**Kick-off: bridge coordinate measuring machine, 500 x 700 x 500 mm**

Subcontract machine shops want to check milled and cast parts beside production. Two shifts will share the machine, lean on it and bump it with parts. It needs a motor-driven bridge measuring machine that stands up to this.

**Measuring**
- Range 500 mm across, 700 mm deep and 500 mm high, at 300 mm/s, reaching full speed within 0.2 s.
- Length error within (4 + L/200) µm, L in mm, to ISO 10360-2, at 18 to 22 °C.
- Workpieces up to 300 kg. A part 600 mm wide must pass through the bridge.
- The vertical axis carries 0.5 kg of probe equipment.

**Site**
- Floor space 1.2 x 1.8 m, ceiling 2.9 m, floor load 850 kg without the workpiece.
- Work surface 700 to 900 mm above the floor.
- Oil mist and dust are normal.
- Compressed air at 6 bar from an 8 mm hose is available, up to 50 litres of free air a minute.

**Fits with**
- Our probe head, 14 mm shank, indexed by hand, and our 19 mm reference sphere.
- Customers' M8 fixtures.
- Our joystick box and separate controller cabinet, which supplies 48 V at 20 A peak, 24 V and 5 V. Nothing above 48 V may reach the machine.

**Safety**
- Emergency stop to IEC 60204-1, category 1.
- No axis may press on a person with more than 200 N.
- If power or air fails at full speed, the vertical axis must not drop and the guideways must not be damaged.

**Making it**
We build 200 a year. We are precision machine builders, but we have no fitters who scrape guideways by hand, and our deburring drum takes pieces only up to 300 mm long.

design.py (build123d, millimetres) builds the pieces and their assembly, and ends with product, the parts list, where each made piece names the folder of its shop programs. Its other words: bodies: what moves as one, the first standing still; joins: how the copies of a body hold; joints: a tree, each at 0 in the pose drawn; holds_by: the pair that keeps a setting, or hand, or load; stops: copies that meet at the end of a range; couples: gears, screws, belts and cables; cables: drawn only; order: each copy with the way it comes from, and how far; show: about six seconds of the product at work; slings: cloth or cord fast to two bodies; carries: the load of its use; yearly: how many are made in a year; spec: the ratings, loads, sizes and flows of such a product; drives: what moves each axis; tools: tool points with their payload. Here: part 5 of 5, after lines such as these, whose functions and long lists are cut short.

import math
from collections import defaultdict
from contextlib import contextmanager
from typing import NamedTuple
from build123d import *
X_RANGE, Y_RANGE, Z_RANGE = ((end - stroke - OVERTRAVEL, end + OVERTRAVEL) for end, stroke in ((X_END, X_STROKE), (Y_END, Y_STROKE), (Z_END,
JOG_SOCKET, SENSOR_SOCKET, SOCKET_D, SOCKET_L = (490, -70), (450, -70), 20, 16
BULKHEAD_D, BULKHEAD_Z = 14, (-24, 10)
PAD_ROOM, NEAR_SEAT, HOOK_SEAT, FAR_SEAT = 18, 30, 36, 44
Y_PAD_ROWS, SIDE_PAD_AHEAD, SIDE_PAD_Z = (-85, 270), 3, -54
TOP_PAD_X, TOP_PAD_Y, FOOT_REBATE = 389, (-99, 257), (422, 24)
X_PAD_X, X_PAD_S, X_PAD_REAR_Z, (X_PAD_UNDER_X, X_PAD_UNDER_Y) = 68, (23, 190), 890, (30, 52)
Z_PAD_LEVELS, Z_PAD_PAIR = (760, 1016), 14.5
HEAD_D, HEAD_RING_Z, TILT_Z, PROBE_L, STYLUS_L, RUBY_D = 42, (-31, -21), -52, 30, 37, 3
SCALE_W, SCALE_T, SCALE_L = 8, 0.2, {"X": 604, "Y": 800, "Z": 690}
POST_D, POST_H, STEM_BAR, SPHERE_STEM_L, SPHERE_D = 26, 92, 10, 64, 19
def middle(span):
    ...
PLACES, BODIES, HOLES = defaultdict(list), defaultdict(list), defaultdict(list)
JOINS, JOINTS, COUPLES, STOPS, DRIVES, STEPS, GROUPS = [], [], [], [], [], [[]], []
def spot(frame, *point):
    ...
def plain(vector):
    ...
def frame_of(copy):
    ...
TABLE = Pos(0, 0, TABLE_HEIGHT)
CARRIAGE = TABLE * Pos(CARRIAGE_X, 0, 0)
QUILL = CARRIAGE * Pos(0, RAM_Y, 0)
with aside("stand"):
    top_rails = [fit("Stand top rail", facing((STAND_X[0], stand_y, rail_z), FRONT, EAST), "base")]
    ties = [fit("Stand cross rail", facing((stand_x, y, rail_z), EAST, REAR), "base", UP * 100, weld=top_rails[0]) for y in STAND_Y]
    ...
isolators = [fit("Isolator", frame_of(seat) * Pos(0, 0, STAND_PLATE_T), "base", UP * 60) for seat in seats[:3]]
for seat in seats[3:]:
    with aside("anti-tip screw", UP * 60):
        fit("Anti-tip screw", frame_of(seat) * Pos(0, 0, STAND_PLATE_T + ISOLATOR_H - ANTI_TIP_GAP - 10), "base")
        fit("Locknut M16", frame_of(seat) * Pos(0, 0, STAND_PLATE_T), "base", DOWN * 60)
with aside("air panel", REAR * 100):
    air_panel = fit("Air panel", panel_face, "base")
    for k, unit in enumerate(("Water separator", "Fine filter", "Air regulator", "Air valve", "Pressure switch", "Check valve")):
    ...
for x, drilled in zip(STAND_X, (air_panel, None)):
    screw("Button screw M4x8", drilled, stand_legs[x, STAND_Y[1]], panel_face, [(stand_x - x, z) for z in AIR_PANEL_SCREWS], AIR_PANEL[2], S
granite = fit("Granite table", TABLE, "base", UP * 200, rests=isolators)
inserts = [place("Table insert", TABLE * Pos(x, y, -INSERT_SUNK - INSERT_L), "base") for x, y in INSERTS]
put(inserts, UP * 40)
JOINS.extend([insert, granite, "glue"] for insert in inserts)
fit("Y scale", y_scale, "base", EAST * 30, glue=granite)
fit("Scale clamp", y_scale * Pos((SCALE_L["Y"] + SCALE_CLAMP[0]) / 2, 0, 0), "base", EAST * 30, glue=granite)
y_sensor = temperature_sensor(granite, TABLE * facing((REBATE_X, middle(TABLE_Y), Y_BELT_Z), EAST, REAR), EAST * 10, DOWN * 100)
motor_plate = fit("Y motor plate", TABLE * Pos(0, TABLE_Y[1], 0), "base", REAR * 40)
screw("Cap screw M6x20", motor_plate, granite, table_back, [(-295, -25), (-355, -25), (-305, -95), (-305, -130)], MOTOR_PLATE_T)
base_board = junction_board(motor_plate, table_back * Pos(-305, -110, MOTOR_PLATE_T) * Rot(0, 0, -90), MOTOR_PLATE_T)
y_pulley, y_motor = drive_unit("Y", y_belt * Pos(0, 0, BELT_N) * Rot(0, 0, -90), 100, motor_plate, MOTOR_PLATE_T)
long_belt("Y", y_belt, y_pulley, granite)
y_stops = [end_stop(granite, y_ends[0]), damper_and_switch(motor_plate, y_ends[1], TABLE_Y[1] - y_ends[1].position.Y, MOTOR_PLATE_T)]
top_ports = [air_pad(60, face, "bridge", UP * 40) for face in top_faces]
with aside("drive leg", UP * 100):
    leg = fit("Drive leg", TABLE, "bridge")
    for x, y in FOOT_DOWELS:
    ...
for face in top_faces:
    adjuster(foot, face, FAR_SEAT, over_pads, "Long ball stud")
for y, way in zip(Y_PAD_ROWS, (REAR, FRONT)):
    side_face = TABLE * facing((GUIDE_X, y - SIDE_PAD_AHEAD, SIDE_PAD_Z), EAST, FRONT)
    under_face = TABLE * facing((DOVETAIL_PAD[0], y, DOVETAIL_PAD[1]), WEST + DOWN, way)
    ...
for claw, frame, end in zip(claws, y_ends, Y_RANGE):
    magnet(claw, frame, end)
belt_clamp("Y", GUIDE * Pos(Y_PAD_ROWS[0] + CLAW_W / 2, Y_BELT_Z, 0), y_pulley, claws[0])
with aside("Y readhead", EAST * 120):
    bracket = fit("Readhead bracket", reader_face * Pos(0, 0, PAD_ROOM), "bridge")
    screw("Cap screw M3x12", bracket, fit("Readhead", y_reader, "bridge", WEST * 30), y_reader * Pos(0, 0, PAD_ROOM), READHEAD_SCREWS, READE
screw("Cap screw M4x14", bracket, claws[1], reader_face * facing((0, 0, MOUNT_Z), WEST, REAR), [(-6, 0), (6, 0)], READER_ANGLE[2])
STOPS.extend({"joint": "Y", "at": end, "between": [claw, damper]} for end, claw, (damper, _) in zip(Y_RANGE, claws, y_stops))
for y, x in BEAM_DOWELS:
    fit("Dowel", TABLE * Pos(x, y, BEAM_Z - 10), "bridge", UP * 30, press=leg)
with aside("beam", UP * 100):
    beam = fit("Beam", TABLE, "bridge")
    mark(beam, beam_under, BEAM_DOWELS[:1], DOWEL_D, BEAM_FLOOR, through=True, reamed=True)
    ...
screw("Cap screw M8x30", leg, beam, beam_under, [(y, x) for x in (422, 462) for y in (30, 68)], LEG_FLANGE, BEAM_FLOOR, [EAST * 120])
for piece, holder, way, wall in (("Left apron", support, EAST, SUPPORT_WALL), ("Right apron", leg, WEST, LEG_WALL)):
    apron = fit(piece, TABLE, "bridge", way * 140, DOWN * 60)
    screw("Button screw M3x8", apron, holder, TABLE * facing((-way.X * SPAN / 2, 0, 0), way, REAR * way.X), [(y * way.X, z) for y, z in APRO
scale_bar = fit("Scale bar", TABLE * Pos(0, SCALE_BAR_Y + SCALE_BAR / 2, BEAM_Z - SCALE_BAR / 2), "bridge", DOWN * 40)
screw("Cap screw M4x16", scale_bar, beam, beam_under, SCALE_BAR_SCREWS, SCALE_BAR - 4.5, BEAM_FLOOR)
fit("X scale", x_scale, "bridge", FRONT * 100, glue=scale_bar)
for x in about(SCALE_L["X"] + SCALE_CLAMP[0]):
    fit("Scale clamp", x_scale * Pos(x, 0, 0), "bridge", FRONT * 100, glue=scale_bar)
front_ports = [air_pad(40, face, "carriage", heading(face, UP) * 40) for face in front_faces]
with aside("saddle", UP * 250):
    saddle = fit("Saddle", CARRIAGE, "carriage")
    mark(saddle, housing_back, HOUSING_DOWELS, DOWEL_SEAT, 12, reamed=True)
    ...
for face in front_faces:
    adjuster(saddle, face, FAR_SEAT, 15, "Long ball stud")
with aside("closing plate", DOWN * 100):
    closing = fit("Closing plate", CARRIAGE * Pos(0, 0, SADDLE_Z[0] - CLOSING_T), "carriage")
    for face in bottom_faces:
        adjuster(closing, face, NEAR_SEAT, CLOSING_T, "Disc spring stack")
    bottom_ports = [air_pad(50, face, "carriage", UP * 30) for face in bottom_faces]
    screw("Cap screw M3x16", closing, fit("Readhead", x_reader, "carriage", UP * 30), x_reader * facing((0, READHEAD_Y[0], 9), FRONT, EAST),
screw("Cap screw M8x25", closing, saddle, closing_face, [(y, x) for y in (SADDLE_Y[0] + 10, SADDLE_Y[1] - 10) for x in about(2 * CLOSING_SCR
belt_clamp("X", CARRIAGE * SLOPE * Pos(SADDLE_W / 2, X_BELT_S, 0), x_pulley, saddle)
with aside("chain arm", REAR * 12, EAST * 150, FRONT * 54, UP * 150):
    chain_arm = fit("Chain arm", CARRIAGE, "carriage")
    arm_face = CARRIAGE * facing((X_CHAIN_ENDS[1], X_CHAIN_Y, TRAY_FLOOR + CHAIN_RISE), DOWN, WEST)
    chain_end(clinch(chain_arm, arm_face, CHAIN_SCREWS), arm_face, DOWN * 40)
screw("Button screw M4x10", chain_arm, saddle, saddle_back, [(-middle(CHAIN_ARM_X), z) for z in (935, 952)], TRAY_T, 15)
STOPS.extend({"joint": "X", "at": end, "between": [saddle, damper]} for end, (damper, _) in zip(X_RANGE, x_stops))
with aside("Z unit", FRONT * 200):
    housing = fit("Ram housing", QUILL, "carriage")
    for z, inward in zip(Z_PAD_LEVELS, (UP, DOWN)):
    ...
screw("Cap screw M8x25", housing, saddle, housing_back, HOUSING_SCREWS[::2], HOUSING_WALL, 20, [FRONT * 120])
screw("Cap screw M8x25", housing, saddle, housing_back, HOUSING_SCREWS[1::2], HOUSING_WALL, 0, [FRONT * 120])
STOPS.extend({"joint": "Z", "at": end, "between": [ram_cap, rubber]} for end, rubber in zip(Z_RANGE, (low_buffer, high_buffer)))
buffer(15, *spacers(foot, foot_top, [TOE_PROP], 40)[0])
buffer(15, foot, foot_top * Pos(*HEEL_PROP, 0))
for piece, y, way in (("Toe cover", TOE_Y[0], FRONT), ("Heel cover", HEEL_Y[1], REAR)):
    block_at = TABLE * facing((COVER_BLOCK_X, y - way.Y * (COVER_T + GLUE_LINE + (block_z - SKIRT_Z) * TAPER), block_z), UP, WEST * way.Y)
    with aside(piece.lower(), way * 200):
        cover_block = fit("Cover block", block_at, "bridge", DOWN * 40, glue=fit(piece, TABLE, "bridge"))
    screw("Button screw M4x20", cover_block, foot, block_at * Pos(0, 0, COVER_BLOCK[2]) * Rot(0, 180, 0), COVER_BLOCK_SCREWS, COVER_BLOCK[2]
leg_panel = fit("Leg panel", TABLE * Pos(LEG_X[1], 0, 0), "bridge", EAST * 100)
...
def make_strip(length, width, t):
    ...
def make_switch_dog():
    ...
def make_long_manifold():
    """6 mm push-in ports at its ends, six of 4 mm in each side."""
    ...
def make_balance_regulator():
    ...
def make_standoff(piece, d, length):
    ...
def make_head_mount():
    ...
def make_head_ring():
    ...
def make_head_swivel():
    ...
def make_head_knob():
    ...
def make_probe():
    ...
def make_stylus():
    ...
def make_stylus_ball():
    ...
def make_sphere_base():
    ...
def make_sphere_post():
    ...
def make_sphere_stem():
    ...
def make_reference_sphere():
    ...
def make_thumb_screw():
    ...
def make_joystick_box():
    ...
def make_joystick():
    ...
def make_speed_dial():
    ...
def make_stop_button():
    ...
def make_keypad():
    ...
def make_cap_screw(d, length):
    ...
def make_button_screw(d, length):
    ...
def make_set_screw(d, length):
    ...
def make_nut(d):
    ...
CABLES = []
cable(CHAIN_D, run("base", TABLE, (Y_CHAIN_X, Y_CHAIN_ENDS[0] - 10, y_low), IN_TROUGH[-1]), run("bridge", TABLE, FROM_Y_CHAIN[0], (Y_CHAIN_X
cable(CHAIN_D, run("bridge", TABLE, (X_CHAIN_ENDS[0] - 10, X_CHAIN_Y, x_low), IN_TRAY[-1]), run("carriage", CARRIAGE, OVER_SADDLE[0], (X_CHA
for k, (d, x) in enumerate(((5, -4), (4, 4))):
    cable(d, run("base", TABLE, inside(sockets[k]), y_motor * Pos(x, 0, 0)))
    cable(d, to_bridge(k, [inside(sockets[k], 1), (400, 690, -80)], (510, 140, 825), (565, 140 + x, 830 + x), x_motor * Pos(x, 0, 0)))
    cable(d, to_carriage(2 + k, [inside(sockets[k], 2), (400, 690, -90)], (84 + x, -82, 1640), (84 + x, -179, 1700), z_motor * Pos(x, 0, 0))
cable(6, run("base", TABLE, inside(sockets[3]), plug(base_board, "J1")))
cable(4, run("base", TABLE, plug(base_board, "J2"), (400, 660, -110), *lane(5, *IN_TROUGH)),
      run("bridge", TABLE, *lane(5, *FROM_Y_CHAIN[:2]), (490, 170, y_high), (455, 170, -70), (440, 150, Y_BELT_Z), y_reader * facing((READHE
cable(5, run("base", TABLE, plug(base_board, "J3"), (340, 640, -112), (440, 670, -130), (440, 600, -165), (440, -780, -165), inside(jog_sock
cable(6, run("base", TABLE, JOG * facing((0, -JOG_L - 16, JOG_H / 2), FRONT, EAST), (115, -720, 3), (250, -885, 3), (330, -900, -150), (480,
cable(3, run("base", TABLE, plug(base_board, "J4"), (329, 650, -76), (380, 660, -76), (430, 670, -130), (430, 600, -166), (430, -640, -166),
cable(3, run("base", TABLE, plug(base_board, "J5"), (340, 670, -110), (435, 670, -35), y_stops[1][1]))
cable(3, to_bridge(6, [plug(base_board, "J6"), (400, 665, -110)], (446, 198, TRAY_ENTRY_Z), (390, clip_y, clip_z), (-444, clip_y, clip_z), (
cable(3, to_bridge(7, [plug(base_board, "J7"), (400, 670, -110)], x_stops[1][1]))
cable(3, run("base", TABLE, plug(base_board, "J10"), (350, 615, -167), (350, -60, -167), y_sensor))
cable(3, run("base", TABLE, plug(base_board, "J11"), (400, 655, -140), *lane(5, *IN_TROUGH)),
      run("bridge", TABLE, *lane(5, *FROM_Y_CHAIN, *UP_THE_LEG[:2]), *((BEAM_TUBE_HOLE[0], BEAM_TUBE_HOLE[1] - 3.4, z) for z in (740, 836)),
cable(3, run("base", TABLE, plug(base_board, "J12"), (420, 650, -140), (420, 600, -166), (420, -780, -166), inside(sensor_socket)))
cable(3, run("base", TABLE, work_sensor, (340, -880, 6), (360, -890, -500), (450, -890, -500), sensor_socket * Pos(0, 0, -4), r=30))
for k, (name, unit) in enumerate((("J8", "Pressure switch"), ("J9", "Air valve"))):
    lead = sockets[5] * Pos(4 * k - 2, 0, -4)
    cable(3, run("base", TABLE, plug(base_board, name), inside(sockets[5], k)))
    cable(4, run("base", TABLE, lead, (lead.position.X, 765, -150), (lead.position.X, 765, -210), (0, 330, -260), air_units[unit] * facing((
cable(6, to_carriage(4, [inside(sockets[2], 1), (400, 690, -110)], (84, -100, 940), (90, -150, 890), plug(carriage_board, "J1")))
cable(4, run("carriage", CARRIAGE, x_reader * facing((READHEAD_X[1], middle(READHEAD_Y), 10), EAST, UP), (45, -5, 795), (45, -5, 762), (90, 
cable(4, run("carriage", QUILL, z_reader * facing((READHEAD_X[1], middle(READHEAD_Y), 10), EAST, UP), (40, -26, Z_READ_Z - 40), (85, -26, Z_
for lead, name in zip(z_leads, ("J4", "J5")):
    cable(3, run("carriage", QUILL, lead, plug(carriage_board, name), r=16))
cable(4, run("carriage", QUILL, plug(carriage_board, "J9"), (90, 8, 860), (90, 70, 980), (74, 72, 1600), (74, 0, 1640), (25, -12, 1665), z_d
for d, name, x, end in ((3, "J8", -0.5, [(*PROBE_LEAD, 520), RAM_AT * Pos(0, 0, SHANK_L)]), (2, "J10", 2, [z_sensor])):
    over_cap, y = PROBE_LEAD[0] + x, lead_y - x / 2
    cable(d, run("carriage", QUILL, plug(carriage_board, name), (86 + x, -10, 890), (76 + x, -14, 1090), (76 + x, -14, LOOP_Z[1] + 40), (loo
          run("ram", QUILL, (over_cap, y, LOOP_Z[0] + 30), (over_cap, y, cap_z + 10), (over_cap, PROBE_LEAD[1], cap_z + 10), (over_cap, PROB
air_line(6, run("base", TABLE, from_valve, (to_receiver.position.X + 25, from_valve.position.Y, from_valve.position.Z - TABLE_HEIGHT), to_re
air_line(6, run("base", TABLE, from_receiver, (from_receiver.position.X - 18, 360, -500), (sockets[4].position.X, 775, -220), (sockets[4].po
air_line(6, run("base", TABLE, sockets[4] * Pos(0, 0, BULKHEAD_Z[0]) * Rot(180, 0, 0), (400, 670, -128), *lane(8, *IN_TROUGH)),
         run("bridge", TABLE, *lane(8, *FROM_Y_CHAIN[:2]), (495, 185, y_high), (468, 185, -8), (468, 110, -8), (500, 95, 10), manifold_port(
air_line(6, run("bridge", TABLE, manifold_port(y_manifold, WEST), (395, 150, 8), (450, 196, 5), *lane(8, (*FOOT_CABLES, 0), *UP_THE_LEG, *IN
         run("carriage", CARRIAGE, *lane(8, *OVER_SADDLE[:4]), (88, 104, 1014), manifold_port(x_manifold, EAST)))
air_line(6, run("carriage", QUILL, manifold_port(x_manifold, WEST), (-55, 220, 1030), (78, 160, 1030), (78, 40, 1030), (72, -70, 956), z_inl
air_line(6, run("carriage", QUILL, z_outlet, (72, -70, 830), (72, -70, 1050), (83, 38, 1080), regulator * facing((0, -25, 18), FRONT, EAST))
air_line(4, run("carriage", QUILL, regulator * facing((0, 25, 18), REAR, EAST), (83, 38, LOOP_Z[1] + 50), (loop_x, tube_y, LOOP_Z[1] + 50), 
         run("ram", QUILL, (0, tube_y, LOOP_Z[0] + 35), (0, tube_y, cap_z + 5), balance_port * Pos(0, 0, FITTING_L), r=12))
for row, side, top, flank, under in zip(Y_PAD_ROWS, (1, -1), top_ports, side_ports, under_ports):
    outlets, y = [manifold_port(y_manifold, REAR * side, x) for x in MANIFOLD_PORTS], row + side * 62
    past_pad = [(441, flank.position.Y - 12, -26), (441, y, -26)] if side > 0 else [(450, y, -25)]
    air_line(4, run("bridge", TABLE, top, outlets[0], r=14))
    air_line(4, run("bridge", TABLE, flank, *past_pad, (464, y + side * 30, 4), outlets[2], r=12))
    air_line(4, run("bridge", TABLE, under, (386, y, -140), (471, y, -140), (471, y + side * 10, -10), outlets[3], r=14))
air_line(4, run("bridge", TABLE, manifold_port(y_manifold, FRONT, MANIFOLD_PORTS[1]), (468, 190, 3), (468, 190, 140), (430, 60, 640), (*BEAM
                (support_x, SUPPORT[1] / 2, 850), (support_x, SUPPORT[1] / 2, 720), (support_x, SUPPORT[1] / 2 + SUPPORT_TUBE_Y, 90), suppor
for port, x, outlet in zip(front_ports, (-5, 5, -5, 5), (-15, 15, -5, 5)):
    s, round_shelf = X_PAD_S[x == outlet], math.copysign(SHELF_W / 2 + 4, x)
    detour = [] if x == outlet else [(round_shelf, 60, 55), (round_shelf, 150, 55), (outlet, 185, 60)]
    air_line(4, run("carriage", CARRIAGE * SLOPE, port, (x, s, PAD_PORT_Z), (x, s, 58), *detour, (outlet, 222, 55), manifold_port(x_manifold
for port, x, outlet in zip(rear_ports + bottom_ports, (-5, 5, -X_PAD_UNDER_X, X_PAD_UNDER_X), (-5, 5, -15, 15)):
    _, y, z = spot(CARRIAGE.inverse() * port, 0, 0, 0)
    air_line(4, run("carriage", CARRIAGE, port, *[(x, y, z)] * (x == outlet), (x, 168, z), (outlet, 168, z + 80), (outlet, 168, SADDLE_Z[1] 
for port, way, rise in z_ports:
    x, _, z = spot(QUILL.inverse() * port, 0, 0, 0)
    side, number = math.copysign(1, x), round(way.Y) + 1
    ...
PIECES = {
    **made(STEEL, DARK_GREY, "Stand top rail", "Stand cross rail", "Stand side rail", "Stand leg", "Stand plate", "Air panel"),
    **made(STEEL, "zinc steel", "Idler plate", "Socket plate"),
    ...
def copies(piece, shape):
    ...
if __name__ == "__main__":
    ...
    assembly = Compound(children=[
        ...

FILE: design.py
        *copies("Chain arm", make_chain_arm()),  # Chain arm
        *copies("Ram housing", make_ram_housing()),  # Ram housing
        *copies("Ram spring stack", make_disc_spring_stack("Ram spring stack")),  # Ram spring stack
        *copies("Air pad 28", make_air_pad(28)),  # Air pad 28
        *copies("Ball stud", make_ball_stud(NEAR_SEAT)),  # Ball stud
        *copies("Inductive switch", make_limit_switch("Inductive switch")),  # Inductive switch
        *copies("Buffer 15", make_buffer(15)),  # Buffer 15
        *copies("Ram", make_ram()),  # Ram
        *copies("Head adapter", make_head_adapter()),  # Head adapter
        *copies("Z scale", make_strip(SCALE_L["Z"], SCALE_W, SCALE_T)),  # Z scale
        *copies("Switch dog", make_switch_dog()),  # Switch dog
        *copies("Ram cap", make_ram_cap()),  # Ram cap
        *copies("Balance gland", make_balance_gland()),  # Balance gland
        *copies("Rod seal", make_rod_seal()),  # Rod seal
        *copies("Gland lid", make_gland_lid()),  # Gland lid
        *copies("Balance tube", make_balance_tube()),  # Balance tube
        *copies("Piston rod", make_piston_rod()),  # Piston rod
        *copies("Ball piston", make_ball_piston()),  # Ball piston
        *copies("Tower", make_tower()),  # Tower
        *copies("Brake", make_brake()),  # Brake
        *copies("Brake hub", make_brake_hub()),  # Brake hub
        *copies("Z belt", make_axis_belt("Z")),  # Z belt
        *copies("Balance regulator", make_balance_regulator()),  # Balance regulator
        *copies("Loop arm", make_loop_arm()),  # Loop arm
        *copies("Cable clip", make_cable_clip()),  # Cable clip
        *copies("Rod bracket", make_rod_bracket()),  # Rod bracket
        *copies("Spherical bearing", make_spherical_bearing()),  # Spherical bearing
        *copies("Long manifold", make_long_manifold()),  # Long manifold
        *copies("Spacer 40", make_standoff("Spacer 40", 5, 40)),  # Spacer 40
        *copies("Toe cover", make_toe_cover()),  # Toe cover
        *copies("Cover block", make_cover_block()),  # Cover block
        *copies("Heel cover", make_heel_cover()),  # Heel cover
        *copies("Leg panel", make_leg_panel()),  # Leg panel
        *copies("Belt guard", make_belt_guard()),  # Belt guard
        *copies("Spacer 20", make_standoff("Spacer 20", 5, 20)),  # Spacer 20
        *copies("Left end cap", make_left_end_cap()),  # Left end cap
        *copies("Cap bush", make_cap_bush()),  # Cap bush
        *copies("Spacer 80", make_standoff("Spacer 80", 5, 80)),  # Spacer 80
        *copies("Right end cap", make_right_end_cap()),  # Right end cap
        *copies("Spacer 30", make_standoff("Spacer 30", 5, 30)),  # Spacer 30
        *copies("Saddle cover", make_saddle_cover()),  # Saddle cover
        *copies("Ram cover back", make_ram_cover_back()),  # Ram cover back
        *copies("Ram cover", make_ram_cover()),  # Ram cover
        *copies("Ram cover lid", make_ram_cover_lid()),  # Ram cover lid
        *copies("Carriage cover", make_carriage_cover()),  # Carriage cover
        *copies("Inner way rail", make_inner_way_rail()),  # Inner way rail
        *copies("Trough", make_trough()),  # Trough
        *copies("Outer way rail", make_outer_way_rail()),  # Outer way rail
        *copies("Trough cleat", make_trough_cleat()),  # Trough cleat
        *copies("Trough plug", make_trough_plug()),  # Trough plug
        *copies("Front way cover", make_front_way_cover()),  # Front way cover
        *copies("Rear way cover", make_rear_way_cover()),  # Rear way cover
        *copies("Front plate", make_front_plate()),  # Front plate
        *copies("Joystick socket", make_socket(8)),  # Joystick socket
        *copies("Sensor socket", make_socket(3)),  # Sensor socket
        *copies("Socket nut", make_nut(SOCKET_D)),  # Socket nut
        *copies("Spacer 140", make_standoff("Spacer 140", 5, 140)),  # Spacer 140
        *copies("Socket plate", make_socket_plate()),  # Socket plate
        *copies("Power socket", make_socket(8, 2)),  # Power socket
        *copies("Encoder socket", make_socket(12, 7)),  # Encoder socket
        *copies("Signal socket", make_socket(16, 10)),  # Signal socket
        *copies("Carriage socket", make_socket(16, 10, keys=2)),  # Carriage socket
        *copies("Air bulkhead", make_air_bulkhead()),  # Air bulkhead
        *copies("Bulkhead nut", make_nut(BULKHEAD_D)),  # Bulkhead nut
        *copies("Valve socket", make_socket(4)),  # Valve socket
        *copies("Rear cover", make_rear_cover()),  # Rear cover
        *copies("Rear cover face", make_rear_cover_face()),  # Rear cover face
        *copies("Head mount", make_head_mount()),  # Head mount
        *copies("Head ring", make_head_ring()),  # Head ring
        *copies("Head swivel", make_head_swivel()),  # Head swivel
        *copies("Probe", make_probe()),  # Probe
        *copies("Head knob", make_head_knob()),  # Head knob
        *copies("Stylus", make_stylus()),  # Stylus
        *copies("Stylus ball", make_stylus_ball()),  # Stylus ball
        *copies("Sphere base", make_sphere_base()),  # Sphere base
        *copies("Sphere post", make_sphere_post()),  # Sphere post
        *copies("Sphere stem", make_sphere_stem()),  # Sphere stem
        *copies("Reference sphere", make_reference_sphere()),  # Reference sphere
        *copies("Thumb screw", make_thumb_screw()),  # Thumb screw
        *copies("Joystick box", make_joystick_box()),  # Joystick box
        *copies("Joystick", make_joystick()),  # Joystick
        *copies("Speed dial", make_speed_dial()),  # Speed dial
        *copies("Stop button", make_stop_button()),  # Stop button
        *copies("Keypad", make_keypad()),  # Keypad
        *copies("Workpiece sensor", make_workpiece_sensor()),  # Workpiece sensor
        *copies("Button screw M3x8", make_button_screw(3, 8)),  # Button screw M3x8
        *copies("Button screw M4x6", make_button_screw(4, 6)),  # Button screw M4x6
        *copies("Button screw M4x8", make_button_screw(4, 8)),  # Button screw M4x8
        *copies("Button screw M4x10", make_button_screw(4, 10)),  # Button screw M4x10
        *copies("Button screw M4x12", make_button_screw(4, 12)),  # Button screw M4x12
        *copies("Button screw M4x16", make_button_screw(4, 16)),  # Button screw M4x16
        *copies("Button screw M4x20", make_button_screw(4, 20)),  # Button screw M4x20
        *copies("Button screw M5x10", make_button_screw(5, 10)),  # Button screw M5x10
        *copies("Button screw M5x12", make_button_screw(5, 12)),  # Button screw M5x12
        *copies("Button screw M5x20", make_button_screw(5, 20)),  # Button screw M5x20
        *copies("Button screw M6x12", make_button_screw(6, 12)),  # Button screw M6x12
        *copies("Button screw M6x16", make_button_screw(6, 16)),  # Button screw M6x16
        *copies("Cap screw M3x6", make_cap_screw(3, 6)),  # Cap screw M3x6
        *copies("Cap screw M3x12", make_cap_screw(3, 12)),  # Cap screw M3x12
        *copies("Cap screw M3x16", make_cap_screw(3, 16)),  # Cap screw M3x16
        *copies("Cap screw M3x18", make_cap_screw(3, 18)),  # Cap screw M3x18
        *copies("Cap screw M3x25", make_cap_screw(3, 25)),  # Cap screw M3x25
        *copies("Cap screw M3x30", make_cap_screw(3, 30)),  # Cap screw M3x30
        *copies("Cap screw M4x6", make_cap_screw(4, 6)),  # Cap screw M4x6
        *copies("Cap screw M4x10", make_cap_screw(4, 10)),  # Cap screw M4x10
        *copies("Cap screw M4x14", make_cap_screw(4, 14)),  # Cap screw M4x14
        *copies("Cap screw M4x16", make_cap_screw(4, 16)),  # Cap screw M4x16
        *copies("Cap screw M4x20", make_cap_screw(4, 20)),  # Cap screw M4x20
        *copies("Cap screw M4x55", make_cap_screw(4, 55)),  # Cap screw M4x55
        *copies("Cap screw M5x12", make_cap_screw(5, 12)),  # Cap screw M5x12
        *copies("Cap screw M5x14", make_cap_screw(5, 14)),  # Cap screw M5x14
        *copies("Cap screw M5x16", make_cap_screw(5, 16)),  # Cap screw M5x16
        *copies("Cap screw M5x60", make_cap_screw(5, 60)),  # Cap screw M5x60
        *copies("Cap screw M6x20", make_cap_screw(6, 20)),  # Cap screw M6x20
        *copies("Cap screw M8x25", make_cap_screw(8, 25)),  # Cap screw M8x25
        *copies("Cap screw M8x30", make_cap_screw(8, 30)),  # Cap screw M8x30
        *copies("Cap screw M8x40", make_cap_screw(8, 40)),  # Cap screw M8x40
        *copies("Cap screw M8x55", make_cap_screw(8, 55)),  # Cap screw M8x55
        *copies("Locknut M8", make_nut(8)),  # Locknut M8
        *copies("Locknut M12", make_nut(12)),  # Locknut M12
        *copies("Locknut M16", make_nut(16)),  # Locknut M16
        *copies("Nut M4", make_nut(4)),  # Nut M4
        *copies("Set screw M3x5", make_set_screw(3, 5)),  # Set screw M3x5
        *copies("Set screw M4x20", make_set_screw(4, 20)),  # Set screw M4x20
        *copies("Set screw M6x16", make_set_screw(6, 16)),  # Set screw M6x16
    ])

to_sphere = PLACES["Reference sphere"][0].position - PLACES["Stylus ball"][0].position
touch = (SPHERE_D + RUBY_D) / 2 + 0.05

product = {
    "name": "Bridge coordinate measuring machine 500 x 700 x 500",
    "yearly": 200,
    "pieces": PIECES,
    "bodies": dict(BODIES),
    "joins": JOINS,
    "joints": [
        {"name": "Y", "type": "slide", "on": "base", "moves": "bridge", "at": plain(spot(TABLE, TOP_PAD_X, middle(Y_PAD_ROWS), SIDE_PAD_Z)), "axis": [0, 1, 0], "range": Y_RANGE},
        {"name": "X", "type": "slide", "on": "bridge", "moves": "carriage", "at": plain(spot(CARRIAGE, 0, X_PAD_UNDER_Y, X_PAD_REAR_Z)), "axis": [1, 0, 0], "range": X_RANGE},
        {"name": "Z", "type": "slide", "on": "carriage", "moves": "ram", "at": plain(spot(QUILL, 0, 0, middle(Z_PAD_LEVELS))), "axis": [0, 0, 1], "range": Z_RANGE},
        {"name": "swivel", "type": "hinge", "on": "ram", "moves": "swivel", "at": plain(TILT_AT.position), "axis": [0, 0, 1], "range": [-180, 180], "holds_by": ["Head mount-1", "Head ring-1"]},
        {"name": "tilt", "type": "hinge", "on": "swivel", "moves": "probe", "at": plain(TILT_AT.position), "axis": [-1, 0, 0], "range": [0, 90], "holds_by": ["Head swivel-1", "Probe-1"]},
        *JOINTS,
    ],
    "stops": STOPS,
    "couples": COUPLES,
    "drives": DRIVES,
    "tools": [{"on": "Stylus-1", "at": plain(PLACES["Stylus ball"][0].position), "payload_kg": 0.5}],
    "slings": [[front_pleats, "base", "bridge"], [rear_pleats, "base", "bridge"]],

    # The controller has its own cabinet (230 V, 1 kVA) with the mains switch and the fuses of each rail; nothing over 48 V reaches the machine. Its four cables plug into the socket plate.
    # 48 V, 20 A peak, from its three servo amplifiers through the power socket, 3 x 3 phases and the frame's earth: Y and Z motors 2.6 A (7.8 peak, but Z is held to 5.8, for 120 N), X motor 1.3 A (3.9 peak), each on a 5 mm cable of 0.5 mm2 cores.
    # 5 V, 0.3 A, from the amplifiers through the encoder socket: the three motor encoders, each on a shielded 4 mm cable of six cores.
    # 24 V, 0.5 A each, through the signal and the carriage socket and a 6 mm cable to J1 of each junction board, which also takes all signals back. Each board has a 1.1 A fuse and makes 5 V, 0.5 A, for J2, J3 and J10 to J12.
    # Base board: J2 Y readhead, J3 joystick box and its stop button, J4 and J5 Y limits, J6 and J7 X limits, J8 pressure switch and J9 air valve (switched by Q1), both through the valve socket;
    # J10, J11 and J12 the temperatures of granite, beam and workpiece, from which the controller corrects each length to 20 C.
    # Carriage board: J2 Z readhead, J3 X readhead, J4 and J5 Z limits, J8 probe contact, J9 Z brake (released by Q1), J10 the ram's temperature.
    # The stop button and the pressure switch lie in series on a safety relay in the cabinet (IEC 60204-1, stop category 1). Either one makes the amplifiers brake at peak current, from full speed
    # in 21 mm (Y), 14 mm (X) and 2 mm (Z). After 0.2 s the relay drops the contactor, which cuts the 48 V and the brake's release and shorts the motors' windings; so does a mains failure, at once.
    # Behind the check valve the receiver keeps the pads afloat for 2 s, until the slides stand.
    "cables": CABLES,
    "order": STEPS[0],
    "show": [
        {"move": {"X": to_sphere.X, "Y": to_sphere.Y, "Z": to_sphere.Z + 40}, "seconds": 0.9},
        {"move": {"Z": to_sphere.Z + touch}, "seconds": 0.4},
        {"move": {"X": to_sphere.X - 40, "Z": to_sphere.Z + 25}, "seconds": 0.3},
        {"move": {"Z": to_sphere.Z}, "seconds": 0.2},
        {"move": {"X": to_sphere.X - touch}, "seconds": 0.4},
        {"move": {"X": -230, "Y": -100, "Z": 240}, "seconds": 1.5},
        {"move": {"tilt": 90, "swivel": 90}, "seconds": 0.5},
        {"move": {"X": 220, "Y": -440, "Z": -230}, "seconds": 1.6},
        {"move": {"X": 0, "Y": 0, "Z": 0}, "seconds": 1.6},
        {"move": {"tilt": 0, "swivel": 0}, "seconds": 0.4},
    ],
    "carries": [{"on": [granite], "newtons": 3000}],
    "spec": {
        "size": [1080, 1590, 2600],
        "grams": 750000,
        "volts": 48,
        # The air goes through the panel, then by tube to the jets of all 27 pads, 26 normal litres a minute; the panel and one pad are listed
        "flows": [
            {"of": "air", "bar": 6, "in": plain(frame_of("Inlet fitting-1").position), "out": plain(frame_of("Outlet fitting-1").position), "bore": 4},
            {"of": "air", "bar": 4, "in": plain(frame_of("Air fitting-1").position), "out": plain(spot(frame_of("Jet-1"), 0, 0, 3)), "bore": 1},
        ],
    },
}
